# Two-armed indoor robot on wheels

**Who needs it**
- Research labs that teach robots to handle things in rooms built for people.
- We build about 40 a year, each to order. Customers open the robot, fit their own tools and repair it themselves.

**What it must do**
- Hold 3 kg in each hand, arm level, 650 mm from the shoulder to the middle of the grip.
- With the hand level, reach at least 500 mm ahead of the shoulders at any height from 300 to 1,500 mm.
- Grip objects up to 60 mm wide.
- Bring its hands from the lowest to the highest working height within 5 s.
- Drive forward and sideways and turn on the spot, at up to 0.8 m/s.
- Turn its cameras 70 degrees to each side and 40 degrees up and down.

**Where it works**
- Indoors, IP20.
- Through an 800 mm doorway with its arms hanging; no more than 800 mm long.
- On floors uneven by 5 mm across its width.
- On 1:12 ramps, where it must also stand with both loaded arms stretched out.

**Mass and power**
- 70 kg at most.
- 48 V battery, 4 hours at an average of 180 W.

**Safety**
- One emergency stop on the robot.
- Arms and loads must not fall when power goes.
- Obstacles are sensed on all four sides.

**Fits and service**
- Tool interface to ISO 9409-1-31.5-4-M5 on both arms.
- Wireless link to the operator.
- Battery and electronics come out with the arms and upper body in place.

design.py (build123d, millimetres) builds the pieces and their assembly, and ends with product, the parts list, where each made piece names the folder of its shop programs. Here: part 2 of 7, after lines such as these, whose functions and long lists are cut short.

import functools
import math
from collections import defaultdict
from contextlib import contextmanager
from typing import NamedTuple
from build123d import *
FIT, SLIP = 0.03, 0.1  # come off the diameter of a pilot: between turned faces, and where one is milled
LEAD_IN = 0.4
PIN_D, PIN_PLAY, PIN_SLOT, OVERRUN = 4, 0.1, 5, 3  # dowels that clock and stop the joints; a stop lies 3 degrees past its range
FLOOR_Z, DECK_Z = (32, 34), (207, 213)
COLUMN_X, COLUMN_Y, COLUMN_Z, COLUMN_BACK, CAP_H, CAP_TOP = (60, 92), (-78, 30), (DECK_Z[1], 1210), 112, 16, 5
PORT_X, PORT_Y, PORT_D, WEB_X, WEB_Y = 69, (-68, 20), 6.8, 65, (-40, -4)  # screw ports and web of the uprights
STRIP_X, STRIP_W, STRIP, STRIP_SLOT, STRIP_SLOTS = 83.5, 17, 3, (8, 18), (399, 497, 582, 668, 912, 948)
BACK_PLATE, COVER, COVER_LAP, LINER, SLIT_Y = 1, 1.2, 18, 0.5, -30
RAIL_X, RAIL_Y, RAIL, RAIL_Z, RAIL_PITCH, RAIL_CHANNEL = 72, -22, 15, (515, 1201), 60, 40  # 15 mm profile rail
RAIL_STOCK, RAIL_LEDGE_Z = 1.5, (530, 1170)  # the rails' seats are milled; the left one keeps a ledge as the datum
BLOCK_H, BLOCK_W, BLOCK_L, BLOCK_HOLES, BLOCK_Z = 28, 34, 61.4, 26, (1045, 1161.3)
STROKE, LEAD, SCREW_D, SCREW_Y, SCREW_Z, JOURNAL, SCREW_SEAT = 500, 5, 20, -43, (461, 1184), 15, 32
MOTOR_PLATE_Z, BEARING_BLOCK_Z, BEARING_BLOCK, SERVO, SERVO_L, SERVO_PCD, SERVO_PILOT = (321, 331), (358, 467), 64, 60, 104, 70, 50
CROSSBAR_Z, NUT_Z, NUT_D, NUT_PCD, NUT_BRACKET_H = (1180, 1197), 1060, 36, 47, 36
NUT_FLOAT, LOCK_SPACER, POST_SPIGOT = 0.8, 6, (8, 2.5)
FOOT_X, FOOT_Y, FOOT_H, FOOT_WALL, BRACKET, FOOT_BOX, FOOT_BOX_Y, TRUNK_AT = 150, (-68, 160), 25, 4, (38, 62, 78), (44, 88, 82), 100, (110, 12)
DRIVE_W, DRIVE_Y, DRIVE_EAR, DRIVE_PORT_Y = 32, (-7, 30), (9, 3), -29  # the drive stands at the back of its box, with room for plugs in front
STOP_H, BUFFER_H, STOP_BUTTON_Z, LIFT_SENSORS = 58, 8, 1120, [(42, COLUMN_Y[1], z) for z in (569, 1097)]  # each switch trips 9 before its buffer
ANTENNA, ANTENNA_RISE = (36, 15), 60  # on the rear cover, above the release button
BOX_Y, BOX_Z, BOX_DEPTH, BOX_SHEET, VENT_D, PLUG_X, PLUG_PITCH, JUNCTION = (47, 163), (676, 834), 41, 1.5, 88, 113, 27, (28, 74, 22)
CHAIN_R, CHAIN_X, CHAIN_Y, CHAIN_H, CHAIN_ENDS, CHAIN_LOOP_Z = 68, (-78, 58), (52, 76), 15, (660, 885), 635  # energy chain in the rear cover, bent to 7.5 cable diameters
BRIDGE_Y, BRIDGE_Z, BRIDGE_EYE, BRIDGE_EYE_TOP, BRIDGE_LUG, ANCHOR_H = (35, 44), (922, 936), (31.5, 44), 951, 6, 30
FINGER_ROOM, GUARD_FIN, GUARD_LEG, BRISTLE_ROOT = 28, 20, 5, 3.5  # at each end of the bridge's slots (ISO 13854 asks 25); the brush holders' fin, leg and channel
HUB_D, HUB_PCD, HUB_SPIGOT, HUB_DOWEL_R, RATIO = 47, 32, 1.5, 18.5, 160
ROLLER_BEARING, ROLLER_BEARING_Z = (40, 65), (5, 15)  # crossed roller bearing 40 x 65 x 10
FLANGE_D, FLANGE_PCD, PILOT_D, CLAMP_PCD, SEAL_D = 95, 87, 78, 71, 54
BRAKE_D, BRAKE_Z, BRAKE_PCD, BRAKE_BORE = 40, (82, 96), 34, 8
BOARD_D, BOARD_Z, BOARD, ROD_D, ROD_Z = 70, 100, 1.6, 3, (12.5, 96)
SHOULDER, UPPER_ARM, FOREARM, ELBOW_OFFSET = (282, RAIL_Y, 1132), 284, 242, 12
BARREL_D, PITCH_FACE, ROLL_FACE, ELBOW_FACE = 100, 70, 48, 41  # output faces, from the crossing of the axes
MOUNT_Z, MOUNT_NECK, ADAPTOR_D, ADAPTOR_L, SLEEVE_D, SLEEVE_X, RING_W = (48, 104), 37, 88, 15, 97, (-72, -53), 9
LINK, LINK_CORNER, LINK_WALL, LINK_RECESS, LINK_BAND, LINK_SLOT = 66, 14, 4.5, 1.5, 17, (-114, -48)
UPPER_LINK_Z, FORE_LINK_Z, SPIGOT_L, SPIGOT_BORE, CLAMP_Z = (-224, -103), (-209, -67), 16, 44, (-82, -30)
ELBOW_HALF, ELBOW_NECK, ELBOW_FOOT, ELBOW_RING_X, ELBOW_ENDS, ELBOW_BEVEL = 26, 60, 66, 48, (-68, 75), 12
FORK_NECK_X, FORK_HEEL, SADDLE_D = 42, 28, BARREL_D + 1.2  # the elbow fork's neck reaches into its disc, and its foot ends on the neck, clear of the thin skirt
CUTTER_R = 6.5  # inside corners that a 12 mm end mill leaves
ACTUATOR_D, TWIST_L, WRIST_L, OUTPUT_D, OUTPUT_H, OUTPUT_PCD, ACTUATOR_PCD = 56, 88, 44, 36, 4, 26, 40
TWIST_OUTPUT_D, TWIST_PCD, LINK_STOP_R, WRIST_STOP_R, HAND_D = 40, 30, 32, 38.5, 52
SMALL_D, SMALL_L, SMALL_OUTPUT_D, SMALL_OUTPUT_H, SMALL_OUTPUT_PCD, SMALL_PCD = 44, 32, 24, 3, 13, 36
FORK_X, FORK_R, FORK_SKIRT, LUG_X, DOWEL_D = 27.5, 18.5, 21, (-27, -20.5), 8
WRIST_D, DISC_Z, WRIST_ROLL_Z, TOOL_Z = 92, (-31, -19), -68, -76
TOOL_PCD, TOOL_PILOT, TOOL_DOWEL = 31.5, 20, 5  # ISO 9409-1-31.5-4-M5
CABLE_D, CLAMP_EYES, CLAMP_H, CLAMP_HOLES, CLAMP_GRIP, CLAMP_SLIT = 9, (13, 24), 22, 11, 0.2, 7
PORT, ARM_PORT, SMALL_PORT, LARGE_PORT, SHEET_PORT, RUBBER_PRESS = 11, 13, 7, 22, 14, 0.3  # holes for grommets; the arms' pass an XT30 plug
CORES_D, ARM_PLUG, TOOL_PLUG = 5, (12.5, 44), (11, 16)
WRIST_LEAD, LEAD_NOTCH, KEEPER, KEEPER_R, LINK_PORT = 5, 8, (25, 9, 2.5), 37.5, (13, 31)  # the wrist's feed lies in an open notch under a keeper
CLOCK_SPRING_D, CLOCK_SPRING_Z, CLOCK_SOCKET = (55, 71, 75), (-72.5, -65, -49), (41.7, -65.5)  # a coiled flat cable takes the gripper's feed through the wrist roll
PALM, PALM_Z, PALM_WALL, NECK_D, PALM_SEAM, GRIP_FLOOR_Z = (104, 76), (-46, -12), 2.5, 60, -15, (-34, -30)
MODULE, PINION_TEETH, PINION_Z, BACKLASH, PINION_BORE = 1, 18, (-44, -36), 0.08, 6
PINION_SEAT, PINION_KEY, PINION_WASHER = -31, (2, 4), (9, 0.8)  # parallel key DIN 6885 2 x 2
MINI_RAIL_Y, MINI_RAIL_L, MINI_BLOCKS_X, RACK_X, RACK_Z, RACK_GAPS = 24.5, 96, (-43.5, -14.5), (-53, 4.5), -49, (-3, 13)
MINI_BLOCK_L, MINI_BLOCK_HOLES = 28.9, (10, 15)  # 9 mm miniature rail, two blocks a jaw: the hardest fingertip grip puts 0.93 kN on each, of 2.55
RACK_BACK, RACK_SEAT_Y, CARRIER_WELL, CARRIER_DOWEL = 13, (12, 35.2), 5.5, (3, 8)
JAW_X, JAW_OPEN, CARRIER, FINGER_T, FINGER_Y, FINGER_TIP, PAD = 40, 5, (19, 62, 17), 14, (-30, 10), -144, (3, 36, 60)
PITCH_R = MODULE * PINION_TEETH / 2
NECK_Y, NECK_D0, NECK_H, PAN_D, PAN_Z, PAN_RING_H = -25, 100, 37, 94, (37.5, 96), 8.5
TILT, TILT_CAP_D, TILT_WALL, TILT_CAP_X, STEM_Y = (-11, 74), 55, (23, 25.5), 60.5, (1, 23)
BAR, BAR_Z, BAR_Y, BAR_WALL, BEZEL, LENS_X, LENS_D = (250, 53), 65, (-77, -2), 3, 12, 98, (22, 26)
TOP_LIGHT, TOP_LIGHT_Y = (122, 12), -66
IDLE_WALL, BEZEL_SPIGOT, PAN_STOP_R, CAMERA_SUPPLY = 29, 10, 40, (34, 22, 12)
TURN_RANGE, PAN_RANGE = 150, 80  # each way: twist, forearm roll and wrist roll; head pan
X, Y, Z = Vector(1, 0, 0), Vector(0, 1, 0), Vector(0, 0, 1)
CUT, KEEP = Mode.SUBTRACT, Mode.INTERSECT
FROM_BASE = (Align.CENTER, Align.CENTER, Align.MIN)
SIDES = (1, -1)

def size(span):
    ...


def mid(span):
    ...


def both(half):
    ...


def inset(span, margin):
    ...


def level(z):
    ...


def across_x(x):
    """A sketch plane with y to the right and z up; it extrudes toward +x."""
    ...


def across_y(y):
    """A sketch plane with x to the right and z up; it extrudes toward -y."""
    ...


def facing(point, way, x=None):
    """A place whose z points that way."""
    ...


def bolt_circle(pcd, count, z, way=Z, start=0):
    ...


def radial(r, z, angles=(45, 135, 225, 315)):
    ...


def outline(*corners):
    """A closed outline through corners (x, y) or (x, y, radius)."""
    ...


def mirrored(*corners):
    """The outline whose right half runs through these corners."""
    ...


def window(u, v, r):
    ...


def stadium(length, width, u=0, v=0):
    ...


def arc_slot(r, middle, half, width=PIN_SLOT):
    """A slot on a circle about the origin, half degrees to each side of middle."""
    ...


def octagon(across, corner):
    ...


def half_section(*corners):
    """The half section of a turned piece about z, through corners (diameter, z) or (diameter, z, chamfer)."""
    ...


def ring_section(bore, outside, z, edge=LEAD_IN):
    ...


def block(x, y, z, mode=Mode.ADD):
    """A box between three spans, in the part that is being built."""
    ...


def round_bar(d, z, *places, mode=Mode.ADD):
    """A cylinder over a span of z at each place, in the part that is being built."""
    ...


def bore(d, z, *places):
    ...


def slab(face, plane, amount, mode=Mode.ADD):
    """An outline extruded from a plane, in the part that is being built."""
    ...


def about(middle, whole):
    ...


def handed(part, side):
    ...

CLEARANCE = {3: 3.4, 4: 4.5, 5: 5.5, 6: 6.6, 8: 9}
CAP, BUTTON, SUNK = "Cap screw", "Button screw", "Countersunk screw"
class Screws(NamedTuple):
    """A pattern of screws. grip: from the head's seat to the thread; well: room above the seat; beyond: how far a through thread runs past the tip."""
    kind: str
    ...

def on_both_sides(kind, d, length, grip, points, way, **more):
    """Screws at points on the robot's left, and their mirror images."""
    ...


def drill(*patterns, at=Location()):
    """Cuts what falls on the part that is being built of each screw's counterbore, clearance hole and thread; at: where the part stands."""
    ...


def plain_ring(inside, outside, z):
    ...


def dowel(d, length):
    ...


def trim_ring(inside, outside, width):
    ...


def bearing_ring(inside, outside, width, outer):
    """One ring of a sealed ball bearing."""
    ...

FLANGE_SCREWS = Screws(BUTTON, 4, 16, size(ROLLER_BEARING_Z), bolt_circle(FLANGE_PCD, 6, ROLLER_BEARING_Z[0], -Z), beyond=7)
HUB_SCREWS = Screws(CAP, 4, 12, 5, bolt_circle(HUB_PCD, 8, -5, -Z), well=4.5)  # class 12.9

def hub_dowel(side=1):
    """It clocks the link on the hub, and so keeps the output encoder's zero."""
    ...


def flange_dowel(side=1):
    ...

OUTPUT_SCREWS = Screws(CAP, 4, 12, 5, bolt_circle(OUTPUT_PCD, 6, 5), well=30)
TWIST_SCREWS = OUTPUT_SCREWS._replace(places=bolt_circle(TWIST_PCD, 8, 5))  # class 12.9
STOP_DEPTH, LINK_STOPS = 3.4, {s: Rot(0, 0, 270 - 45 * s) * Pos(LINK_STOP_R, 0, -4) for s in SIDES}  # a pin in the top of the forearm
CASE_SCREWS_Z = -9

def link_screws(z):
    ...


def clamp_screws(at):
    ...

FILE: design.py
def make_arm_band():
    """It ties both cables together where they leave the yoke."""
    with BuildPart() as band:
        slab(stadium(2 * CABLE_D + 7, CABLE_D + 6), level(-10), 20)
        slab(stadium(2 * CABLE_D + 2, CABLE_D + 1), level(-10), 20, CUT)
    return band.part


def make_sheet_grommet():
    """14 x 10 for a panel of 1.2 to 1.8, with a lip on each face."""
    inside, lip, panel = 10, 2, 1.5
    with BuildPart() as ring:
        for z in ((0, lip), (-panel - lip, -panel)):
            round_bar(SHEET_PORT + 4, z)
        fillet(ring.edges(), 0.4 * lip)
        round_bar(SHEET_PORT, (-panel, 0))
        bore(inside, (-panel - lip, lip))
        fillet(ring.edges().filter_by(GeomType.CIRCLE).filter_by(lambda e: abs(e.radius - inside / 2) < 0.01), 0.2 * lip)
    return ring.part


# ======================================================================== bought actuators: the output face lies on z = 0
ACTUATOR_REAR = Screws(SUNK, 3, 12, size(LUG_X), bolt_circle(ACTUATOR_PCD, 4, -OUTPUT_H - WRIST_L - size(LUG_X), -Z, 45))
ACTUATOR_SIDE = link_screws(CASE_SCREWS_Z + 1 - OUTPUT_H)._replace(beyond=0.5)
SMALL_FRONT = Screws(SUNK, 3, 8, 2.5, bolt_circle(SMALL_PCD, 4, 2.5 - SMALL_OUTPUT_H, Z, 45))
SMALL_REAR = Screws(SUNK, 3, 10, 4.5, bolt_circle(SMALL_PCD, 4, -SMALL_OUTPUT_H - SMALL_L - 4.5, -Z, 45))
SMALL_OUTPUT = Screws(BUTTON, 3, 8, 3, bolt_circle(SMALL_OUTPUT_PCD, 4, 3))


def actuator_case(d, length, output, proud, *patterns):
    with BuildPart() as case:
        revolve(half_section((0, -proud - length), (d, -proud - length, 0.6), (d, -proud, 0.6), (output + 0.2, -proud), (output + 0.2, -proud - 8), (0, -proud - 8)), Axis.Z)
        drill(*patterns)
    return case.part


def actuator_output(d, proud, screws, dowel=0):
    with BuildPart() as output:
        revolve(half_section((0, 0), (d - FIT, 0, LEAD_IN), (d - FIT, -proud - 7.9), (0, -proud - 7.9)), Axis.Z)
        drill(screws._replace(well=0))
        if dowel:
            bore(dowel, (-6, 0))
    return output.part


def make_twist_actuator_case():
    return actuator_case(ACTUATOR_D - FIT, TWIST_L, TWIST_OUTPUT_D, OUTPUT_H, ACTUATOR_SIDE)


def make_twist_actuator_output():
    return actuator_output(TWIST_OUTPUT_D, OUTPUT_H, TWIST_SCREWS)


def make_wrist_actuator_case():
    return actuator_case(ACTUATOR_D - FIT, WRIST_L, OUTPUT_D, OUTPUT_H, ACTUATOR_SIDE, ACTUATOR_REAR)


def make_wrist_actuator_output():
    return actuator_output(OUTPUT_D, OUTPUT_H, OUTPUT_SCREWS, DOWEL_D)


def make_hand_actuator_case():
    return actuator_case(HAND_D, SMALL_L, SMALL_OUTPUT_D, SMALL_OUTPUT_H, SMALL_REAR)


def make_hand_actuator_output():
    return make_small_actuator_output()


def make_small_actuator_case():
    return actuator_case(SMALL_D, SMALL_L, SMALL_OUTPUT_D, SMALL_OUTPUT_H, SMALL_FRONT, SMALL_REAR)


def make_small_actuator_output():
    return actuator_output(SMALL_OUTPUT_D, SMALL_OUTPUT_H, SMALL_OUTPUT)


# ======================================================================== elbow: x along its axis; the links stand 12 behind it so that they fold to 135 degrees
ELBOW_AT = facing((ELBOW_FACE, 0, 0), -X)
ALONG_X = facing((0, 0, 0), X)
ON_LINK = Pos(0, ELBOW_OFFSET, 0)
FOREARM_ROLL_AT = ON_LINK * Pos(0, 0, 2 - ELBOW_FOOT)
ELBOW_COVER_SCREWS = Screws(SUNK, 3, 6, 2.45, radial(BARREL_D / 2, -ELBOW_HALF - 7, (60, 180, 300)), well=1, beyond=1)
CAP_SPACER_Z = (ELBOW_FACE + 5, ELBOW_ENDS[1] - 2.5)
ELBOW_CAP_SCREW = Screws(SUNK, 4, 35, ELBOW_ENDS[1] - CAP_SPACER_Z[0], [Pos(0, 0, ELBOW_ENDS[1])], beyond=1)
ELBOW_PORTS = radial(BARREL_D / 2, -ELBOW_HALF - 19, (25, -25))
FORK_PLUG = Screws(SUNK, 3, 6, 0, radial(BARREL_D / 2, ELBOW_FACE + 2.5, (180,)), well=1)


def barrel_with_neck(y, top):
    """The barrel's circle with a neck between y, up to top, blended in by the cutter's radius."""
    r, up = BARREL_D / 2, math.copysign(1, top)
    centres = [Vector(v, up * math.sqrt((r + CUTTER_R) ** 2 - v ** 2)) for v in (y[0] - CUTTER_R, y[1] + CUTTER_R)]
    on_barrel, on_neck = [c.normalized() * r for c in centres], [Vector(v, c.Y) for v, c in zip(y, centres)]
    blends = [Edge.make_three_point_arc(a, c + (a + b - c * 2).normalized() * CUTTER_R, b) for a, b, c in zip(on_barrel, on_neck, centres)]
    neck = Wire.make_polygon([on_neck[0], (y[0], top), (y[1], top), on_neck[1]], close=False)
    return Face(Wire([Edge.make_three_point_arc(on_barrel[0], (0, -up * r), on_barrel[1]), *blends, *neck.edges()]))


def elbow_shell(side):
    half, top = ELBOW_HALF, ELBOW_NECK + SPIGOT_L
    with BuildPart() as shell:
        slab(barrel_with_neck((-17, ELBOW_OFFSET + 31), top), across_x(-half), 2 * half)
        for d, z in ((62, 53), (ACTUATOR_D - SLIP, ELBOW_NECK)):
            with BuildSketch(level(z)):
                Rectangle(BARREL_D, BARREL_D)
                with Locations(ON_LINK):
                    Circle(d / 2, mode=CUT)
            extrude(amount=top, mode=CUT)
        round_bar(FLANGE_D - FIT, (-half - 12, -half), ALONG_X)
        bore(PILOT_D, both(BARREL_D), ALONG_X)
        bore(88.8, (-BARREL_D, half - 12), ALONG_X)
        bore(SPIGOT_BORE, (49, top), ON_LINK)
        bore(CABLE_D + 1, (40, top), (0, ELBOW_OFFSET - 6))
        drill(FLANGE_SCREWS._replace(beyond=0), at=ELBOW_AT.inverse())
        bore(PIN_D + PIN_PLAY, (ROLLER_BEARING_Z[1], ROLLER_BEARING_Z[1] + 5), ELBOW_AT * flange_dowel(side))
        drill(ELBOW_COVER_SCREWS, at=ALONG_X.inverse())
        drill(link_screws(ELBOW_NECK + SPIGOT_L / 2), at=ON_LINK.inverse())
    return handed(shell.part, side)


def make_left_elbow_shell():
    return elbow_shell(1)


def make_right_elbow_shell():
    return elbow_shell(-1)


def make_elbow_cover():
    rim, end = -ELBOW_HALF, ELBOW_ENDS[0]
    with BuildPart() as cover:
        revolve(half_section((FLANGE_D + 0.1, rim, LEAD_IN), (BARREL_D, rim, LEAD_IN), (BARREL_D, end, ELBOW_BEVEL), (0, end), (0, end + 2.5), (FLANGE_D + 0.1, end + 2.5, ELBOW_BEVEL - 1)), Axis.Z)
        drill(ELBOW_COVER_SCREWS.cleared())
        bore(ARM_PORT, (-5, 1), *ELBOW_PORTS)
    return cover.part


def elbow_fork(side):
    rim, foot, y = ELBOW_HALF + 0.5, ELBOW_FOOT / 2, (-18, ELBOW_OFFSET + ELBOW_FOOT / 2)
    with BuildPart() as fork:
        slab(outline((rim, y[0]), (rim, y[1]), (-foot, y[1], foot - 3), (-foot, y[0], foot - 3)), level(-ELBOW_FOOT), FORK_HEEL)
        bore(SADDLE_D, both(BARREL_D), ALONG_X)
        block(both(foot), (y[0], 0), (-SADDLE_D / 2, 0), CUT)
        slab(barrel_with_neck(y, -ELBOW_FOOT), across_x(rim), FORK_NECK_X - rim)
        round_bar(BARREL_D, (FORK_NECK_X, ELBOW_RING_X), ALONG_X)
        round_bar(94 - SLIP, (ELBOW_RING_X, ELBOW_RING_X + RING_W + 3), ALONG_X)
        bore(FLANGE_D + 0.8, (rim, ELBOW_FACE - HUB_SPIGOT), ALONG_X)
        bore(HUB_D, (rim, ELBOW_FACE), ALONG_X)
        bore(89, (ELBOW_FACE + 5, ELBOW_ENDS[1]), ALONG_X)
        bore(OUTPUT_D, (-2, 0), FOREARM_ROLL_AT)
        bore(40, (5, 40), FOREARM_ROLL_AT)
        with BuildSketch(Plane(ON_LINK * Pos(0, 0, -ELBOW_FOOT))) as rebate:  # the forearm's stop pin runs round it and meets the lug
            Circle(BARREL_D * 0.6)
            Circle(LINK_STOP_R - PIN_SLOT / 2, mode=CUT)
            lug = LINK_STOP_R * math.sin(math.radians(TURN_RANGE + OVERRUN)) - PIN_SLOT / 2
            add(Rot(0, 0, -45) * mirrored((lug - 5, 0), (lug + 10, 2.7 * LINK_STOP_R)), mode=CUT)
            fillet(rebate.vertices().filter_by(lambda v: math.hypot(v.X, v.Y) < LINK_STOP_R and min(v.X, v.Y) > 1), PIN_SLOT / 2)
        extrude(amount=STOP_DEPTH, mode=CUT)
        bore(PIN_D + PIN_PLAY, (-5, 0), ELBOW_AT * hub_dowel(side))
        drill(HUB_SCREWS._replace(well=0), at=ELBOW_AT.inverse())
        drill(ELBOW_CAP_SCREW, FORK_PLUG, at=ALONG_X.inverse())
        drill(OUTPUT_SCREWS._replace(well=0), at=FOREARM_ROLL_AT.inverse())
    return handed(fork.part, side)


def make_left_elbow_fork():
    return elbow_fork(1)


def make_right_elbow_fork():
    return elbow_fork(-1)


def make_elbow_ring():
    return trim_ring(94, 101, RING_W)


def make_elbow_cap():
    rim, end = ELBOW_RING_X + RING_W, ELBOW_ENDS[1]
    with BuildPart() as cap:
        revolve(half_section((94, rim, LEAD_IN), (BARREL_D - 1, rim, LEAD_IN), (BARREL_D - 1, end, ELBOW_BEVEL), (0, end), (0, CAP_SPACER_Z[1]), (94, CAP_SPACER_Z[1], ELBOW_BEVEL - 1)), Axis.Z)
        drill(ELBOW_CAP_SCREW)
    return cap.part


def make_cap_spacer():
    return plain_ring(CLEARANCE[4], 8, CAP_SPACER_Z)


# ======================================================================== wrist: the origin lies where its three axes cross
WRIST_PITCH_AT = facing((FORK_X, 0, 0), X)
WRIST_ROLL_AT = facing((0, 0, WRIST_ROLL_Z), -Z)
FORK_SCREWS = Screws(SUNK, 4, 12, LINK / 2 - FORK_X, bolt_circle(OUTPUT_PCD, 6, LINK / 2 - FORK_X))
FORK_TOP = FOREARM + FORE_LINK_Z[0]
TOOL_SCREWS = Screws(SUNK, 5, 12, 4.5, bolt_circle(TOOL_PCD, 4, -4.5, -Z, 45), beyond=3)
CAMERA_MOUNT = Screws(SUNK, 3, 6, 0, radial(WRIST_D / 2 - 1, 9, (270,)) + radial(WRIST_D / 2 - 1, 29, (270,)), well=1, beyond=1.5)
LUG_PLUGS = Screws(SUNK, 3, 6, 0, [place for z in (8, 22) for place in radial(WRIST_D / 2 + 3.5, z, (0, 180))], beyond=1.5)
PALM_PORT, CLOCK_PORT = facing((0, PALM[1] / 2, (PALM_SEAM + GRIP_FLOOR_Z[1]) / 2), Y), facing((0, *CLOCK_SOCKET), Y)
DISC_TURN, WRIST_STOP = Rot(0, 0, 25), Pos(0, WRIST_STOP_R, DISC_Z[0] - 15)  # the stop pin meets the flat inside the tool flange
DISC_FLOOR = -ACTUATOR_D / 2 - 0.5
KEEPER_AT = DISC_TURN * Pos(0, KEEPER_R, DISC_Z[1])  # below the disc's top, where the fork can't pinch the cable
KEEPER_SCREWS = Screws(SUNK, 3, 8, KEEPER[2], [Pos(s * (KEEPER[0] - KEEPER[1]) / 2, 0, 0) for s in SIDES])
CLOCK_SCREWS = Screws(SUNK, 3, 8, CLOCK_SPRING_Z[0] - TOOL_Z, [facing((s * 34, 0, TOOL_Z), -Z) for s in SIDES])


def make_wrist_fork():
    with BuildPart() as fork:
        slab(octagon(LINK, LINK_CORNER), level(FORK_SKIRT), FORK_TOP - FORK_SKIRT)
        slab(window(both(FORK_X), both(24), CUTTER_R), level(FORK_SKIRT), ACTUATOR_D / 2 + 0.8 - FORK_SKIRT, CUT)
        for x in (-LINK / 2, FORK_X):
            slab(mirrored((FORK_R, -FORK_R, FORK_R), (FORK_R, FORK_SKIRT)), across_x(x), LINK / 2 - FORK_X)
        round_bar(ACTUATOR_D - SLIP, (FORK_TOP, FORK_TOP + SPIGOT_L))
        bore(SPIGOT_BORE, (FORK_SKIRT, FORK_TOP + SPIGOT_L))
        bore(DOWEL_D, both(LINK), ALONG_X)
        drill(link_screws(FORK_TOP + SPIGOT_L / 2))
        drill(FORK_SCREWS, at=WRIST_PITCH_AT.inverse())
    return fork.part


def make_wrist_disc():
    low, top = DISC_Z
    with BuildPart() as disc:
        revolve(half_section((0, top), (WRIST_D, top, 2), (WRIST_D, low), (86, low), (86, low - RING_W), (82, low - RING_W), (82, low - 2), (0, low - 2)), Axis.Z)
        slab(window((LUG_X[1], 25), both(27.5), CUTTER_R), level(top), DISC_FLOOR - top, CUT)
        slab(mirrored((24.5, top), (24.5, 24.5, 24.5)), across_x(LUG_X[0]), size(LUG_X))
        bore(16, (LUG_X[0], LUG_X[0] + 5), ALONG_X)  # ball bearing 688
        bore(13, LUG_X, ALONG_X)
        slab(DISC_TURN * stadium(LEAD_NOTCH, 40, v=KEEPER_R), level(top), DISC_FLOOR - top, CUT)
        slab(window(both(KEEPER[0] / 2 + 1.5), (-KEEPER[1] / 2 - 0.2, 20), CUTTER_R), Plane(KEEPER_AT), -KEEPER[2], CUT)
        slab(stadium(ARM_PORT, ARM_PORT + 2, LINK_PORT[0], LINK_PORT[1] - 1), level(low - 2), size(DISC_Z) + 2, CUT)  # passes the plug of the lead from the pitch actuator to the roll actuator
        bore(PIN_D, (0, 20), WRIST_STOP)
        for middle, half in ((0, 24), (270, 16)):
            slab(arc_slot(34.5, middle, half, 9), level(low - 2), size(DISC_Z) - 1, CUT)
        drill(KEEPER_SCREWS, at=KEEPER_AT.inverse())
        drill(ACTUATOR_REAR, at=WRIST_PITCH_AT.inverse())
        drill(SMALL_REAR, at=WRIST_ROLL_AT.inverse())
    return disc.part


def make_cable_keeper():
    """Its tongue pinches the wrist's feed in the disc's notch."""
    length, width, thick = KEEPER
    with BuildPart() as keeper:
        slab(stadium(length, width), level(0), -thick)
        block(both(LEAD_NOTCH / 2 - 0.2), both(width / 2), (DISC_FLOOR + WRIST_LEAD - CLAMP_GRIP - DISC_Z[1], 0))
        drill(KEEPER_SCREWS)
    return keeper.part


def make_clock_spring_hub():
    """It sits on the roll actuator. The flat cable coils between it and the case at a radius of 28 to 35, a hundred times its thickness."""
    (hub, chamber, _), (_, floor, top), seat = CLOCK_SPRING_D, CLOCK_SPRING_Z, HAND_D + 0.05
    with BuildPart() as core:
        revolve(half_section((seat, floor + 0.3), (hub, floor + 0.3), (hub, top - 1.5), (chamber - 0.4, top - 1.5), (chamber - 0.4, top), (seat, top, LEAD_IN)), Axis.Z)
    return core.part


def make_clock_spring_case():
    """It turns with the tool flange, and has the socket for the gripper's lead."""
    (_, chamber, outside), (low, floor, top), (reach, z) = CLOCK_SPRING_D, CLOCK_SPRING_Z, CLOCK_SOCKET
    with BuildPart() as case:
        revolve(half_section((HAND_D + 1, low), (outside, low, LEAD_IN), (outside, top), (chamber, top), (chamber, floor), (HAND_D + 1, floor)), Axis.Z)
        block(both(TOOL_PLUG[0] / 2), (chamber / 2, reach), (low, z + TOOL_PLUG[0] / 2))
        bore(SMALL_PORT, (-6, 0), CLOCK_PORT)
        drill(CLOCK_SCREWS)
    return case.part


def make_wrist_ring():
    return trim_ring(86.05, WRIST_D + 1, RING_W)


def make_tool_flange():
    """The lugged cup round the wrist roll actuator; its face is ISO 9409-1-31.5-4-M5."""
    r, rim, seat = WRIST_D / 2 - 1, DISC_Z[0] - RING_W - 0.5 - TOOL_Z, WRIST_ROLL_Z - TOOL_Z
    with BuildPart() as cup:
        with BuildSketch() as plan:
            Circle(r)
            Rectangle(2 * r + 9, 26)
            fillet(plan.vertices().filter_by(lambda v: abs(v.X) < r), 3.5)
            fillet(plan.vertices().filter_by(lambda v: abs(v.X) > r + 4), 2)
        extrude(amount=rim - 6)
        round_bar(2 * r, (0, rim))
        with BuildSketch(level(CLOCK_SCREWS.grip)) as hollow:
            Circle(r - 2.5)
            split(bisect_by=across_y(7 - r), keep=Keep.BOTTOM)
            fillet(hollow.vertices().filter_by(lambda v: v.Y < 8 - r), CUTTER_R)
        extrude(amount=rim, mode=CUT)
        round_bar(42, (0, seat + 2))
        bore(SMALL_OUTPUT_D, (seat, rim))
        bore(TOOL_PILOT, (0, seat - 3))
        bore(TOOL_DOWEL, (0, seat + 2), (TOOL_PCD / 2, 0))
        bore(TOOL_PLUG[0] + 1, (-1, 5), Pos(0, 0, -TOOL_Z) * CLOCK_PORT)
        drill(CLOCK_SCREWS, at=Pos(0, 0, TOOL_Z))
        drill(TOOL_SCREWS, CAMERA_MOUNT, LUG_PLUGS)
        drill(SMALL_OUTPUT, at=(Pos(0, 0, -TOOL_Z) * WRIST_ROLL_AT).inverse())
    return cup.part

def make_wrist_bearing_outer_ring():
    return bearing_ring(DOWEL_D, 16, 5, True)


def make_wrist_bearing_inner_ring():
    return bearing_ring(DOWEL_D, 16, 5, False)


def make_wrist_pin():
    """Tapped M4, so that a screw draws it out."""
    with BuildPart() as pin:
        revolve(ring_section(4, DOWEL_D - FIT, (0, 10)), Axis.Z)
    return pin.part


def make_tool_dowel():
    """It lies captive between the wrist's actuator and the gripper's servo."""
    return plain_ring(0, TOOL_DOWEL, (0, 14))


# ======================================================================== gripper
SERVO_SCREWS = Screws(SUNK, 3, 8, size(GRIP_FLOOR_Z), bolt_circle(SMALL_PCD, 4, GRIP_FLOOR_Z[0], -Z, 45))
GRIP_FLOOR_SCREWS = Screws(SUNK, 3, 10, size(GRIP_FLOOR_Z), [facing((s * 43, t * 6, GRIP_FLOOR_Z[0]), -Z) for s in SIDES for t in SIDES])
MINI_RAIL_SCREWS = Screws(CAP, 3, 6, 3, [facing((x, MINI_RAIL_Y, GRIP_FLOOR_Z[0] - 3), -Z) for x in range(-40, 41, 20)], well=4, beyond=1.5)
MINI_BLOCK_SCREWS = Screws(SUNK, 3, 8, PINION_Z[0] - RACK_Z, [facing((s * MINI_BLOCK_HOLES[0] / 2, MINI_RAIL_Y + t * MINI_BLOCK_HOLES[1] / 2, RACK_Z), -Z) for s in SIDES for t in SIDES], beyond=0.8)
RACK_SCREWS = MINI_BLOCK_SCREWS._replace(places=[Pos(x, 0, 0) * place for x in MINI_BLOCKS_X for place in MINI_BLOCK_SCREWS.places])
# Class 12.9, 10 kN in all: the carrier's seat on the rack opens at 30 N m, and the hardest grip asks 21. Two dowels take the twist.
CARRIER_SCREWS = [Screws(CAP, d, 16, CARRIER[2] - CARRIER_WELL, [facing((*at, RACK_Z - CARRIER[2] + CARRIER_WELL), -Z) for at in spots], well=CARRIER_WELL, beyond=0.5)
                  for d, spots in ((4, [(0, 15.1)]), (3, [(s * 5.7, 26.5) for s in SIDES]))]
CARRIER_DOWELS = [Pos(x, y, RACK_Z) for x, y in ((6.5, 15.1), (0, 26.5))]
FINGER_SCREW = Screws(SUNK, 5, 16, PALM[1] / 2 - CARRIER[1] / 2, [facing((0, -PALM[1] / 2, RACK_Z - 9), -Y)])
PINION_SCREW = Screws(BUTTON, 3, 8, PINION_WASHER[1] + 0.2, [facing((0, 0, PINION_Z[0] - PINION_WASHER[1]), -Z)])
PALM_SCREWS = Screws(SUNK, 4, 10, PALM_Z[1] - PALM_SEAM, [Pos(s * (PALM[0] / 2 - 7.5), t * (PALM[1] / 2 - 7.5), PALM_Z[1]) for s in SIDES for t in SIDES])
PALM_PLUGS = Screws(SUNK, 3, 6, 0, radial(PALM[0] / 2, PALM_PORT.position.Z, (0, 180)))
HALF_TURN = Rot(0, 0, 180)


def turned_round(screws):
    return screws._replace(places=screws.places + [HALF_TURN * p for p in screws.places])


def make_gripper_adaptor():
    """It stays on the tool flange; the gripper comes off it whole, by four screws that a driver reaches past the wrist."""
    with BuildPart() as adaptor:
        slab(window(both(PALM[0] / 2), both(PALM[1] / 2), 6), level(PALM_SEAM), PALM_Z[1] - PALM_SEAM)
        chamfer(adaptor.faces().sort_by(Axis.Z)[-1].edges(), 2)
        round_bar(NECK_D, (PALM_Z[1], 0))
        revolve(half_section((0, 0), (TOOL_PILOT - SLIP, 0), (TOOL_PILOT - SLIP, 3, LEAD_IN), (0, 3)), Axis.Z)
        bore(HAND_D + 1, (PALM_SEAM, -4.5))
        drill(TOOL_SCREWS, PALM_SCREWS)
        bore(TOOL_DOWEL, (-4.5, 0), (TOOL_PCD / 2, 0))
    return adaptor.part


def make_gripper_body():
    (length, width), low, wall, boss = PALM, PALM_Z[0], PALM_WALL, 11
    x, y = length / 2 - wall, width / 2 - wall
    with BuildPart() as body:
        slab(window(both(length / 2), both(width / 2), 6), level(low), PALM_SEAM - low)
        slab(window(both(x), both(y), 3.2), level(low), GRIP_FLOOR_Z[1] - low, CUT)
        slab(window(both(x - boss), both(y), 4.5), level(low), PALM_SEAM - low, CUT)
        for t in SIDES:
            slab(window(both(x), (t * boss, t * (y - boss + 1)), 4.5), level(low), PALM_SEAM - low, CUT)
        for s in SIDES:  # each rack's seat runs out under the end wall
            block((s * (x - 4), s * length), (s * (RACK_SEAT_Y[0] - 0.5), s * (y - 1.5)), (low, PINION_Z[0] + 0.3), CUT)
        drill(PALM_SCREWS, GRIP_FLOOR_SCREWS, PALM_PLUGS)
        bore(SMALL_PORT, (-wall, 1), PALM_PORT)
    return body.part


def make_tool_plug():
    """A panel socket with the wrist's plug on it."""
    (d, length), shank = TOOL_PLUG, SMALL_PORT + RUBBER_PRESS / 2
    with BuildPart() as plug:
        revolve(half_section((0, -6), (shank, -6, LEAD_IN), (shank, 0), (d, 0), (d, length / 2, 1), (d - 3, length / 2), (d - 4, length), (0, length)), Axis.Z)
    return plug.part


def make_gripper_floor():
    with BuildPart() as floor:
        slab(window(both(PALM[0] / 2 - 3), both(PALM[1] / 2 - 3), 4), level(GRIP_FLOOR_Z[0]), size(GRIP_FLOOR_Z))
        bore(22, GRIP_FLOOR_Z)
        drill(SERVO_SCREWS, GRIP_FLOOR_SCREWS, turned_round(MINI_RAIL_SCREWS))
    return floor.part


def make_gripper_servo_case():
    with BuildPart() as case:
        round_bar(HAND_D, (GRIP_FLOOR_Z[1], -5))
        bore(10.1, (GRIP_FLOOR_Z[1], -20))
        drill(SERVO_SCREWS)
    return case.part


def make_gripper_servo_shaft():
    end, (key, depth) = PINION_Z[0] + 0.2, PINION_KEY
    with BuildPart() as shaft:
        round_bar(10, (PINION_SEAT, -20.1))
        round_bar(PINION_BORE - FIT, (end, PINION_SEAT))
        slab(stadium(key - FIT, PINION_SEAT - end - 2, v=(PINION_SEAT + end) / 2), across_x(0), depth - 0.2)
        drill(PINION_SCREW)
    return shaft.part


def make_pinion():
    """Involute teeth of 20 degrees, one of them on +x."""
    angle, tip, root = math.radians(20), PITCH_R + MODULE, PITCH_R - 1.25 * MODULE
    base, involute = PITCH_R * math.cos(angle), lambda a: math.tan(a) - a
    half = lambda r: (math.pi * MODULE / 2 - BACKLASH) / (2 * PITCH_R) + involute(angle) - involute(math.acos(min(base / r, 1)))
    flank = [(r * math.cos(half(r)), r * math.sin(half(r))) for r in (root - 0.2, base, PITCH_R + 0.1, tip)]
    under = [(x, -y) for x, y in flank]
    with BuildPart() as pinion:
        with BuildSketch(level(PINION_Z[0])):
            with BuildLine():
                Polyline(flank[1], flank[0], under[0], under[1])
                ThreePointArc(*flank[1:])
                ThreePointArc(*under[1:])
                ThreePointArc(flank[3], (tip, 0), under[3])
            tooth = make_face(mode=Mode.PRIVATE)
            with PolarLocations(0, PINION_TEETH):
                add(tooth)
            Circle(root)
        extrude(amount=size(PINION_Z))
        round_bar(14, (PINION_Z[1], PINION_SEAT))
        bore(PINION_BORE, (PINION_Z[0], 0))
        block((0, PINION_KEY[1]), both(PINION_KEY[0] / 2), (PINION_Z[0], 0), CUT)
    return pinion.part


def make_pinion_washer():
    return plain_ring(3.2, PINION_WASHER[0], (0, PINION_WASHER[1]))


def make_mini_rail():
    with BuildPart() as rail:
        block(both(MINI_RAIL_L / 2), (MINI_RAIL_Y - 4.5, MINI_RAIL_Y + 4.5), (GRIP_FLOOR_Z[0] - 6.5, GRIP_FLOOR_Z[0]))
        for s in SIDES:
            block(both(MINI_RAIL_L), (MINI_RAIL_Y + s * 3.7, MINI_RAIL_Y + s * 5), (GRIP_FLOOR_Z[0] - 5.2, GRIP_FLOOR_Z[0] - 3.7), CUT)
        drill(MINI_RAIL_SCREWS)
    return rail.part


def make_mini_rail_block():
    with BuildPart() as slider:
        block(both(MINI_BLOCK_L / 2), (MINI_RAIL_Y - 10, MINI_RAIL_Y + 10), (PINION_Z[0], GRIP_FLOOR_Z[0] - 2))
        block(both(MINI_RAIL_L), (MINI_RAIL_Y - 4.55, MINI_RAIL_Y + 4.55), (GRIP_FLOOR_Z[0] - 6.6, 0), CUT)
        for s in SIDES:
            block(both(MINI_BLOCK_L / 2), (MINI_RAIL_Y + s * 3.75, MINI_RAIL_Y + s * 5), (GRIP_FLOOR_Z[0] - 5.15, GRIP_FLOOR_Z[0] - 3.75))
        drill(MINI_BLOCK_SCREWS)
    return slider.part


def rack_gaps():
    return [k * math.pi * MODULE - JAW_X for k in range(RACK_GAPS[0], RACK_GAPS[1] + 1)]


def rack_blank():
    """x is measured from the finger's middle."""
    (near, far), end = RACK_SEAT_Y, CARRIER[0] / 2
    with BuildPart() as blank:
        block(RACK_X, (PITCH_R - MODULE, RACK_BACK), (RACK_Z, PINION_Z[1]))
        slab(outline((RACK_X[0], near), (end, near), (end, 30), (1, far), (RACK_X[0], far)), level(RACK_Z), PINION_Z[0] - RACK_Z)
        drill(RACK_SCREWS, *CARRIER_SCREWS)
        bore(CARRIER_DOWEL[0], (0, PINION_Z[0] - RACK_Z), *CARRIER_DOWELS)
    return blank.part


def make_jaw_rack():
    slope, gap = math.tan(math.radians(20)), math.pi * MODULE / 4 + BACKLASH / 2
    flanks = [(gap + 1.1 * MODULE * slope, PITCH_R - 1.1 * MODULE), (gap - 1.25 * MODULE * slope, PITCH_R + 1.25 * MODULE)]
    with BuildPart() as rack:
        add(rack_blank())
        with BuildSketch(level(RACK_Z)):
            with Locations(*[(x, 0) for x in rack_gaps()]):
                add(mirrored(*flanks))
        extrude(amount=PINION_Z[1] - RACK_Z, mode=CUT)
    return rack.part


def make_jaw_carrier():
    (wide, deep, high), (pin, length), (first, second) = CARRIER, CARRIER_DOWEL, CARRIER_DOWELS
    with BuildPart() as carrier:
        slab(mirrored((deep / 2, RACK_Z - high, 3), (deep / 2, RACK_Z)), across_x(-wide / 2), wide)
        block(both(wide), (-deep, PITCH_R + 1), (RACK_Z - 0.6, RACK_Z), CUT)  # passes under the other jaw's rack
        drill(*CARRIER_SCREWS, turned_round(FINGER_SCREW))
        bore(pin, (-length / 2, 0), first)
        slab(stadium(pin + 0.6, pin), Plane(second.position, x_dir=second.position - first.position, z_dir=Z), -length / 2, CUT)  # a slot along the line of the dowels takes up their spacing
    return carrier.part


def make_carrier_dowel():
    return dowel(*CARRIER_DOWEL)


def make_finger():
    front, seat, (y0, y1) = -PALM[1] / 2, RACK_Z - CARRIER[2], FINGER_Y
    with BuildPart() as finger:
        slab(outline((front, RACK_Z - 0.6), (front, seat - 7), (y0, seat - 15, CUTTER_R), (y0, FINGER_TIP, 10), (y1, FINGER_TIP, 10), (y1, seat), (-CARRIER[1] / 2, seat, 2.5),
                     (-CARRIER[1] / 2, RACK_Z - 0.6)), across_x(-CARRIER[0] / 2), CARRIER[0])
        for s in SIDES:
            block((s * FINGER_T / 2, s * CARRIER[0]), both(PALM[1]), (FINGER_TIP, seat - 7), CUT)
        bore(10, both(FINGER_T), *[facing((0, mid(FINGER_Y) + s * 9, FINGER_TIP + z), X) for s in SIDES for z in range(14, 51, 12)])  # under the pads
        bore(2.5, (-4, 0), facing((0, y0, seat - 21), -Y))
        drill(FINGER_SCREW)
    return finger.part


def make_finger_pad():
    with BuildPart() as pad:
        slab(mirrored((PAD[1] / 2, 0, 9), (PAD[1] / 2, PAD[2], 3)), level(0), PAD[0])
    return pad.part


# ======================================================================== head: z from the column's cap
HEAD_AT = Pos(0, NECK_Y, COLUMN_Z[1] + CAP_H)
PAN_AT = Pos(0, 0, NECK_H - 1)
ON_TILT = Pos(0, *TILT)
TILT_AT = facing((TILT_WALL[1] - SMALL_OUTPUT_H, 0, 0), -X)
BAR_AT = facing((0, BAR_Y[0] - TILT[0], BAR_Z), -Y)
BAR_DEPTH, BAR_BACK, GLASS = size(BAR_Y), 4, 2
NECK_SCREWS = Screws(CAP, 4, 12, CAP_TOP, bolt_circle(NECK_D0 - 8, 4, -CAP_TOP, -Z, 45))
TILT_CAP_SCREWS = SMALL_REAR._replace(length=8, grip=3, places=bolt_circle(SMALL_PCD, 2, -SMALL_OUTPUT_H - SMALL_L - 3, -Z, 45))
IDLE_CAP_SCREWS = Screws(SUNK, 3, 35, TILT_CAP_X - IDLE_WALL, bolt_circle(SMALL_PCD, 2, -SMALL_OUTPUT_H - SMALL_L - 3, -Z), beyond=3)
BEZEL_SCREWS = Screws(SUNK, 3, 6, BAR_WALL, [facing((s * 60, -BAR[1] / 2, -BEZEL_SPIGOT / 2), -Y) for s in SIDES], beyond=1.5)
STEM_SCREWS = Screws(CAP, 4, 16, 11, [facing((s * 14, t * 8, -BAR_DEPTH - 11), -Z) for s in SIDES for t in SIDES], well=12, beyond=0.5)
CAMERA_SCREWS = Screws(SUNK, 3, 10, BAR_BACK, [facing((s * 70, 0, -BAR_DEPTH), -Z) for s in SIDES])
NECK_PLUG, PAN_PLUG = (Screws(SUNK, 3, 6, 0, radial(d / 2, z, (270,)), well=1, beyond=beyond) for d, z, beyond in ((NECK_D0, 12, 2.5), (PAN_D, 54, 5.5)))
NECK_PORTS, HEAD_PORT = [radial(NECK_D0 / 2, z, (20,))[0] for z in (11, 24.5)], facing((-32, -10, -BAR_DEPTH), -Z)
PAN_STOP, CAMERA_SUPPLY_AT = Pos(0, PAN_STOP_R, NECK_H - 4), Pos(42, 0, BAR_BACK - BAR_DEPTH)
HEAD_CABLE, TILT_CABLE = (0, 33), (TILT[0], TILT[1] - SMALL_D / 2 - 1.5)


def make_neck_drum():
    web = NECK_H - 1 - SMALL_OUTPUT_H
    with BuildPart() as drum:
        revolve(half_section((NECK_D0 - 16, 0), (NECK_D0, 0, LEAD_IN), (NECK_D0, NECK_H, 1.5), (NECK_D0 - 14, NECK_H), (NECK_D0 - 14, web + 2.5),
                             (29, web + 2.5), (29, web), (NECK_D0 - 16, web)), Axis.Z)
        with BuildSketch(level(web)):  # the cable's way over the whole pan
            SlotArc(Edge.make_circle(HEAD_CABLE[1], start_angle=0, end_angle=180), 9)
        extrude(amount=3, mode=CUT)
        slab(arc_slot(PAN_STOP_R, 90, PAN_RANGE + OVERRUN, PIN_SLOT + 0.4), level(PAN_STOP.position.Z - 0.5), NECK_H, CUT)
        bore(PORT, (-12, 1), *NECK_PORTS)
        drill(NECK_SCREWS, NECK_PLUG)
        drill(SMALL_FRONT, at=PAN_AT.inverse())
    return drum.part


def make_pan_housing():
    (low, top), seat = PAN_Z, NECK_H - 1
    floor = low + 6.5
    with BuildPart() as housing:
        revolve(half_section((SMALL_OUTPUT_D, seat - 1.5), (28, seat - 1.5), (28, low), (PAN_D - 4, low), (PAN_D - 4, low + PAN_RING_H), (PAN_D, low + PAN_RING_H), (PAN_D, top, 8),
                             (0, top), (0, seat), (SMALL_OUTPUT_D, seat)), Axis.Z)
        slab(window(both(TILT_WALL[0]), (-36, PAN_D), CUTTER_R), level(floor + 3), top, CUT)
        for s, wall in zip(SIDES, (TILT_WALL[1], IDLE_WALL)):
            bore(TILT_CAP_D + 0.2, (wall, PAN_D), ON_TILT * facing((0, 0, 0), s * X))
        bore(29, (0, PAN_D), ON_TILT * ALONG_X)
        bore(22, (-PAN_D, 0), ON_TILT * ALONG_X)
        bore(7.5, (-PAN_D, 0), *[ON_TILT * ALONG_X * place for place in bolt_circle(SMALL_PCD, 4, 0, Z, 45)])  # for the driver
        drill(IDLE_CAP_SCREWS, at=(ON_TILT * HALF_TURN * TILT_AT).inverse())
        bore(20, (seat + 3, top))
        bore(8, (low, top), HEAD_CABLE)
        bore(PIN_D, (0, 12), PAN_STOP)
        bore(3.4, TILT_WALL, facing((0, *TILT_CABLE), X))
        drill(PAN_PLUG)
        drill(SMALL_OUTPUT, at=PAN_AT.inverse())
        drill(SMALL_FRONT, at=(ON_TILT * TILT_AT).inverse())
    return housing.part


def make_pan_ring():
    return trim_ring(PAN_D - 3.95, PAN_D + 2, PAN_RING_H)


def tilt_cap(wall, screws):
    """In the tilt actuator's frame."""
    rim, end = (TILT_WALL[1] - SMALL_OUTPUT_H - x for x in (wall, TILT_CAP_X))
    with BuildPart() as cap:
        revolve(half_section((0, end), (TILT_CAP_D, end, 1.5), (TILT_CAP_D, rim, LEAD_IN), (TILT_CAP_D - 5, rim), (TILT_CAP_D - 5, end + 3), (0, end + 3)), Axis.Z)
        drill(screws)
    return cap.part


def make_tilt_cap():
    return tilt_cap(TILT_WALL[1], TILT_CAP_SCREWS)


def make_idle_tilt_cap():
    return tilt_cap(IDLE_WALL, IDLE_CAP_SCREWS)


def make_head_stem():
    (front, back), hub, seat = STEM_Y, 17, TILT_WALL[1] - SMALL_OUTPUT_H
    rear = BAR_Y[1] - TILT[0]
    with BuildPart() as stem:
        slab(outline((back + 5, -hub, hub), (back + 5, BAR_Z + 16, 6), (rear, BAR_Z + 16), (rear, BAR_Z - BAR[1] / 2), (front, BAR_Z - BAR[1] / 2), (front, hub, CUTTER_R),
                     (-hub, hub, 11), (-hub, -hub, hub)), across_x(-seat), 2 * seat)
        bore(20, (-seat, seat - 3), ALONG_X)
        drill(SMALL_OUTPUT, at=TILT_AT.inverse())
        drill(STEM_SCREWS, at=BAR_AT.inverse())
    return stem.part


def make_head_shell():
    """z runs forward from the shell's rim."""
    length, height = BAR
    with BuildPart() as shell:
        slab(stadium(*BAR), level(-BAR_DEPTH), BAR_DEPTH)
        chamfer(shell.faces().sort_by(Axis.Z)[0].edges(), 3)
        slab(stadium(length - 2 * BAR_WALL, height - 2 * BAR_WALL), level(0), BAR_BACK - BAR_DEPTH, CUT)
        slab(stadium(TOP_LIGHT[0] + 0.2, TOP_LIGHT[1] + 0.2, v=BAR_Y[0] - TOP_LIGHT_Y), across_y(height / 2), BAR_WALL + 1, CUT)
        bore(SMALL_PORT, (-BAR_BACK, 0), HEAD_PORT)
        drill(STEM_SCREWS, CAMERA_SCREWS, BEZEL_SCREWS)
    return shell.part


def make_head_bezel():
    length, height = BAR
    with BuildPart() as bezel:
        slab(stadium(*BAR), level(0), BEZEL)
        chamfer(bezel.faces().sort_by(Axis.Z)[-1].edges(), 2)
        slab(stadium(length - 2 * BAR_WALL - 0.1, height - 2 * BAR_WALL - 0.1), level(0), -BEZEL_SPIGOT)
        slab(stadium(length - 14, height - 14), level(-BEZEL_SPIGOT), BEZEL + BEZEL_SPIGOT, CUT)
        slab(stadium(length - 6, height - 6), level(BEZEL), -GLASS, CUT)
        drill(BEZEL_SCREWS)
    return bezel.part


def lens_openings(play):
    return [stadium(LENS_D[0] + play, LENS_D[0] + play, -LENS_X), stadium(LENS_D[1] + play, LENS_D[1] + play), stadium(38 + play, LENS_D[0] + play, LENS_X - 8)]


def make_head_window():
    with BuildPart() as glass:
        slab(stadium(BAR[0] - 6.4, BAR[1] - 6.4), level(0), GLASS)
        for opening in lens_openings(0.4):
            slab(opening, level(0), GLASS, CUT)
    return glass.part


LENSES = ((-LENS_X, 14), (0, 20), (LENS_X, 14), (LENS_X - 18, 7))


def make_camera_module():
    back, front = BAR_BACK - BAR_DEPTH, -4
    with BuildPart() as camera:
        slab(stadium(226, 32), level(front - 22), 22)
        for s in SIDES:
            round_bar(12, (back, front - 22), (s * 70, 0))
        for opening in lens_openings(0):
            slab(opening, level(front), BEZEL + 0.5 - front)
        for x, d in LENSES:
            bore(d, (BEZEL - 3, BEZEL + 1), (x, 0))
        drill(CAMERA_SCREWS)
    return camera.part


def make_camera_supply():
    with BuildPart() as supply:
        Box(*CAMERA_SUPPLY, align=FROM_BASE)
    return supply.part


def make_lens(d):
    with BuildPart() as lens:
        with BuildSketch(Plane.XZ):
            with BuildLine():
                Polyline((0, 3), (0, 0), (d / 2, 0), (d / 2, 1.5))
                TangentArc((0, 3), (d / 2, 1.5), tangent=(1, 0))
            make_face()
        revolve(axis=Axis.Z)
    return lens.part


def make_colour_lens():
    return make_lens(LENSES[1][1])


def make_depth_lens():
    return make_lens(LENSES[0][1])


def make_projector_lens():
    return make_lens(LENSES[3][1])


def make_head_light():
    with BuildPart() as light:
        slab(stadium(*TOP_LIGHT), level(-BAR_WALL), BAR_WALL + 5)
        chamfer(light.faces().sort_by(Axis.Z)[-1].edges(), 2.5)
    return light.part

# ======================================================================== column
INSIDE, OUTSIDE = COLUMN_X
FACE_Y, BACK_Y = COLUMN_Y
CHANNEL_Y, CAP_Z, FOOT_Z = about(RAIL_Y, RAIL_CHANNEL), (COLUMN_Z[1], COLUMN_Z[1] + CAP_H), (DECK_Z[1], DECK_Z[1] + FOOT_H)
ON_SCREW = Pos(0, SCREW_Y, 0)
BUFFER_Z = BLOCK_Z[0] - BLOCK_L / 2 - STROKE
LIFT_TOP = round(COLUMN_Z[1] - BUFFER_H - BLOCK_Z[1] - BLOCK_L / 2, 1)
BUFFER_X, COVER_SCREW_Y, COVER_SCREW_Z = RAIL_X + 18, BACK_Y - 11, (350, 1003, 1190)
STOP_AT = Pos(RAIL_X, RAIL_Y, BUFFER_Z - BUFFER_H - STOP_H / 2)
BRACKET_AT = Pos(OUTSIDE, RAIL_Y, FOOT_Z[1] + BRACKET[2] / 2)
FOOT_BOX_AT = Pos(OUTSIDE + 1 + FOOT_BOX[0] / 2, FOOT_BOX_Y, FOOT_Z[1])
TRUNK_PORTS = [Pos(TRUNK_AT[0] + x, TRUNK_AT[1], FOOT_Z[1]) for x in both(6.5)]
NECK_CLAMP_AT = Location(Plane((77, -8, CAP_Z[1]), Z, X))
PORT_SCREWS = on_both_sides(CAP, 8, 25, size(DECK_Z), [(PORT_X, y, DECK_Z[0]) for y in PORT_Y], -Z)
CAP_SCREWS = on_both_sides(SUNK, 8, 30, CAP_H, [(PORT_X, y, CAP_Z[1]) for y in PORT_Y], Z)
CENTRE_CAP_SCREWS = on_both_sides(SUNK, 4, 12, CAP_TOP, [(52, y, CAP_Z[1]) for y in (-64, 16)], Z, beyond=4)
CAP_PLUGS = on_both_sides(SUNK, 3, 6, 0, [(x, FACE_Y, CAP_Z[0] + 6) for x in (0, 38)], -Y, beyond=0.5)
STRIP_SCREWS = on_both_sides(SUNK, 3, 12, 8, [(STRIP_X, FACE_Y, z) for z in (228, 550, 1120)], -Y, beyond=0.5)
RAIL_SCREWS = on_both_sides(CAP, 4, 16, 9.7, [(RAIL_X + 9.7, RAIL_Y, RAIL_Z[0] + 13 + k * RAIL_PITCH) for k in range(12)], X, well=5.5, beyond=1)
TIE_SCREWS = on_both_sides(SUNK, 5, 16, RAIL_X - WEB_X, [(RAIL_X, RAIL_Y + s * 13.5, mid(z)) for s in SIDES for z in (MOTOR_PLATE_Z, CROSSBAR_Z)], X)
BACK_SCREWS = on_both_sides(BUTTON, 3, 6, BACK_PLATE, [(82, BACK_Y + BACK_PLATE, z) for z in range(260, 1200, 300)], Y, beyond=0.5)
COVER_SCREWS = on_both_sides(BUTTON, 3, 6, COVER, [(OUTSIDE, COVER_SCREW_Y, z) for z in COVER_SCREW_Z], X, beyond=0.5)
STOP_SCREWS = on_both_sides(CAP, 5, 25, 18, [(RAIL_X + 18, RAIL_Y, STOP_AT.position.Z + s * 16) for s in SIDES], X, well=10, beyond=0.5)
BRACKET_SCREWS = on_both_sides(CAP, 6, 50, 43, [(RAIL_X + 43, RAIL_Y, BRACKET_AT.position.Z + s * 22) for s in SIDES], X, well=16, beyond=0.5)
BRACKET_BASE_SCREWS = on_both_sides(CAP, 6, 45, size(DECK_Z) + FOOT_H, [(110, -48, DECK_Z[0])], -Z)
FOOT_SCREWS = on_both_sides(CAP, 6, 16, size(DECK_Z), [(141, -48, DECK_Z[0]), (141, 141, DECK_Z[0]), (101, 141, DECK_Z[0])], -Z)
FOOT_PLUGS = on_both_sides(SUNK, 4, 8, 0, [(x, FOOT_Y[0], mid(FOOT_Z)) for x in (101, 119, 141)], -Y)
FOOT_SIDE_PLUGS = on_both_sides(SUNK, 3, 6, 0, [(FOOT_X, y, mid(FOOT_Z)) for y in (-54, 151)], X)
DRIVE_SCREWS = Screws(BUTTON, 3, 8, DRIVE_EAR[1], [Pos(0, y, DRIVE_EAR[1]) for y in inset(DRIVE_Y, -DRIVE_EAR[0] / 2)], beyond=2)
DRIVE_SOCKETS = [facing((s * 8, DRIVE_Y[0], z), -Y) for z in (24, 38, 52, 66) for s in SIDES]
FOOT_BOX_SCREWS = Screws(SUNK, 3, 10, 4, [Pos(0, y, FOOT_BOX[2]) for y in inset(DRIVE_Y, 7)])
LOWER_PLATE_SCREWS = on_both_sides(SUNK, 3, 10, STRIP, [(52, FACE_Y, mid(MOTOR_PLATE_Z))], -Y)
SERVO_SCREWS_LIFT = Screws(CAP, 5, 55, BEARING_BLOCK_Z[0] - MOTOR_PLATE_Z[0] + 7, bolt_circle(SERVO_PCD, 4, MOTOR_PLATE_Z[0] - 7, -Z, 45))
COLLAR_SCREWS = Screws(SUNK, 3, 10, 3, bolt_circle(44, 4, BEARING_BLOCK_Z[1] + 3))
BLOCK_COVER_SCREWS = on_both_sides(BUTTON, 3, 6, 2, [(25, -BEARING_BLOCK / 2 - 2, z) for z in inset(BEARING_BLOCK_Z, 19)], -Y)
SENSOR_SCREWS = Screws(BUTTON, 3, 8, BACK_PLATE, [facing((0, BACK_PLATE, s * 8.5), Y) for s in SIDES])
FIXED_BEARINGS_Z = (SCREW_Z[0] - 18, SCREW_Z[0] - 9)
LOCK_NUT_Z, POSTS_AT = FIXED_BEARINGS_Z[0] - LOCK_SPACER, bolt_circle(SERVO_PCD, 4, MOTOR_PLATE_Z[1], Z, 45)


def upright_section():
    """Corners of the extrusion's outside and of its two voids."""
    groove, strip, lap = about(STRIP_X, STRIP_SLOT[0]), OUTSIDE - STRIP_W, BACK_Y - COVER_LAP
    flute = lambda y: [(OUTSIDE, y - 3), (OUTSIDE - 2.5, y - 3), (OUTSIDE - 2.5, y + 3), (OUTSIDE, y + 3)]
    outside = [(INSIDE, FACE_Y), (strip, FACE_Y), (strip, FACE_Y + STRIP), (groove[0], FACE_Y + STRIP), (groove[0], FACE_Y + 8), (groove[1], FACE_Y + 8), (groove[1], FACE_Y + STRIP),
               (OUTSIDE, FACE_Y + STRIP), *flute(-58), (OUTSIDE, CHANNEL_Y[0]), (RAIL_X + RAIL_STOCK, CHANNEL_Y[0]), (RAIL_X + RAIL_STOCK, CHANNEL_Y[1]), (OUTSIDE, CHANNEL_Y[1]), (OUTSIDE, lap),
               (OUTSIDE - COVER, lap), (OUTSIDE - COVER, BACK_Y), (INSIDE, BACK_Y), (INSIDE, WEB_Y[1]), (WEB_X, WEB_Y[1]), (WEB_X, WEB_Y[0]), (INSIDE, WEB_Y[0])]
    front = [(62.5, -61), (76, -61), (76, -66), (87, -66), (87, -52.5), (89.5, -52.5), (89.5, -44.5), (62.5, -44.5)]
    rear = [(62.5, 0.5), (89.5, 0.5), (89.5, 9.5), (87, 9.5), (87, 26.5), (76, 26.5), (76, 13), (62.5, 13)]
    return outside, front, rear


def upright(side):
    outside, *voids = upright_section()
    with BuildPart() as post:
        with BuildSketch(level(COLUMN_Z[0])):
            add(outline(*outside))
            add([outline(*void) for void in voids], mode=CUT)
            with Locations(*[(PORT_X, y) for y in PORT_Y]):
                Circle(PORT_D / 2, mode=CUT)
        extrude(amount=size(COLUMN_Z))
        (front, rear), (low, top), datum = CHANNEL_Y, RAIL_LEDGE_Z, RAIL_Y - RAIL / 2
        ledge = [(front, top, CUTTER_R), (datum, top), (datum, low), (front, low, CUTTER_R)] * (side > 0)  # the right rail is set parallel to the left
        slab(outline((front, COLUMN_Z[0]), (rear, COLUMN_Z[0]), (rear, COLUMN_Z[1]), (front, COLUMN_Z[1]), *ledge), across_x(RAIL_X), RAIL_STOCK, CUT)
        drill(PORT_SCREWS, CAP_SCREWS, STRIP_SCREWS, RAIL_SCREWS, TIE_SCREWS, BACK_SCREWS, COVER_SCREWS, STOP_SCREWS, BRACKET_SCREWS)
    return handed(post.part, side)


def make_left_upright():
    return upright(1)


def make_right_upright():
    return upright(-1)


def make_face_strip():
    with BuildPart() as strip:
        block(both(STRIP_W / 2 - 0.1), (FACE_Y, FACE_Y + STRIP), COLUMN_Z)
        for z in STRIP_SLOTS:
            slab(stadium(*STRIP_SLOT, v=z), across_y(FACE_Y), -STRIP, CUT)
        drill(STRIP_SCREWS, at=Pos(STRIP_X, 0, 0))
    return strip.part


def make_channel_liner():
    z = (MOTOR_PLATE_Z[1] + 0.5, CROSSBAR_Z[0] - 0.5)
    with BuildPart() as liner:
        block(both(LINER / 2), inset(COLUMN_Y, 1), z)
        slab(stadium(3, size(z) - 60, SLIT_Y - 16, mid(z)), across_x(-LINER), 2 * LINER, CUT)
    return liner.part


def make_back_plate():
    """The switches' slots let them be set 3 up or down."""
    with BuildPart() as plate:
        block(both(88), (BACK_Y, BACK_Y + BACK_PLATE), COLUMN_Z)
        drill(BACK_SCREWS)
        for x, _, z in ((Pos(sensor) * screw).position for sensor in LIFT_SENSORS for screw in SENSOR_SCREWS.places):
            slab(stadium(CLEARANCE[3], CLEARANCE[3] + 6, x, z), across_y(BACK_Y), -BACK_PLATE, CUT)
    return plate.part


BOARD_AT = facing((OUTSIDE + BOX_SHEET + BOARD_Z - BRAKE_Z[1], mid(BOX_Y) - 2.5, mid(BOX_Z)), X)
DISTRIBUTION_BOARD, DISTRIBUTION_HOLES = (100, 124), [(x, y) for x in (-44, 2) for y in (-56, 56)]
BOARD_PLUGS = {"rail": (-29, -44), "left arm": (-34, 43), "right arm": (-14, 43), "head": (16, 43), "fan": (37, 36)}
BOARD_SCREWS = Screws(BUTTON, 3, 10, BOARD + BOARD_AT.position.X - OUTSIDE, [BOARD_AT * Pos(x, y, BOARD) for x, y in DISTRIBUTION_HOLES])
TRAY_SCREWS = Screws(BUTTON, 3, 5, BOX_SHEET, [facing((OUTSIDE + BOX_SHEET, mid(BOX_Y) - PLUG_PITCH, z), X) for z in inset(BOX_Z, 10)])
TRUNK_CLAMP_AT = Pos(OUTSIDE, 56, 382)

STOP_BUTTON_AT, RESET_AT, RELEASE_AT, SWITCH_AT, INLET_AT = (facing((x, COLUMN_BACK, z), Y) for x, z in ((0, STOP_BUTTON_Z), (55, STOP_BUTTON_Z), (-55, STOP_BUTTON_Z), (-50, 272), (50, 272)))
ANTENNA_AT = RELEASE_AT * Pos(0, -ANTENNA_RISE, 0)
ANCHOR_SCREWS = Screws(BUTTON, 3, 6, COVER, [facing((-OUTSIDE, mid(CHAIN_Y), CHAIN_ENDS[0] + z), -X) for z in inset((0, ANCHOR_H), 7)], beyond=0.5)
MOVING_END = Pos(sum(CHAIN_X), sum(CHAIN_Y), size(CHAIN_ENDS)) * HALF_TURN  # from the chain's fixed bracket to its moving one
MOVING_END_SCREWS = ANCHOR_SCREWS._replace(length=10, grip=BRIDGE_LUG, places=[MOVING_END * place * Pos(0, 0, BRIDGE_LUG - COVER) for place in ANCHOR_SCREWS.places])
BRUSH_X, SLOT_Y, SLOT_Z = OUTSIDE - 2.5 * COVER, BOX_Y[0], (BRIDGE_Z[0] - STROKE - FINGER_ROOM, BRIDGE_EYE_TOP + LIFT_TOP + FINGER_ROOM)
COVER_PORTS = [facing((OUTSIDE, y, z), X) for z in (935, 445) for y in (80, 99)]
COVER_NUT_SCREWS = (BOARD_SCREWS, TRAY_SCREWS, clamp_screws(TRUNK_CLAMP_AT))
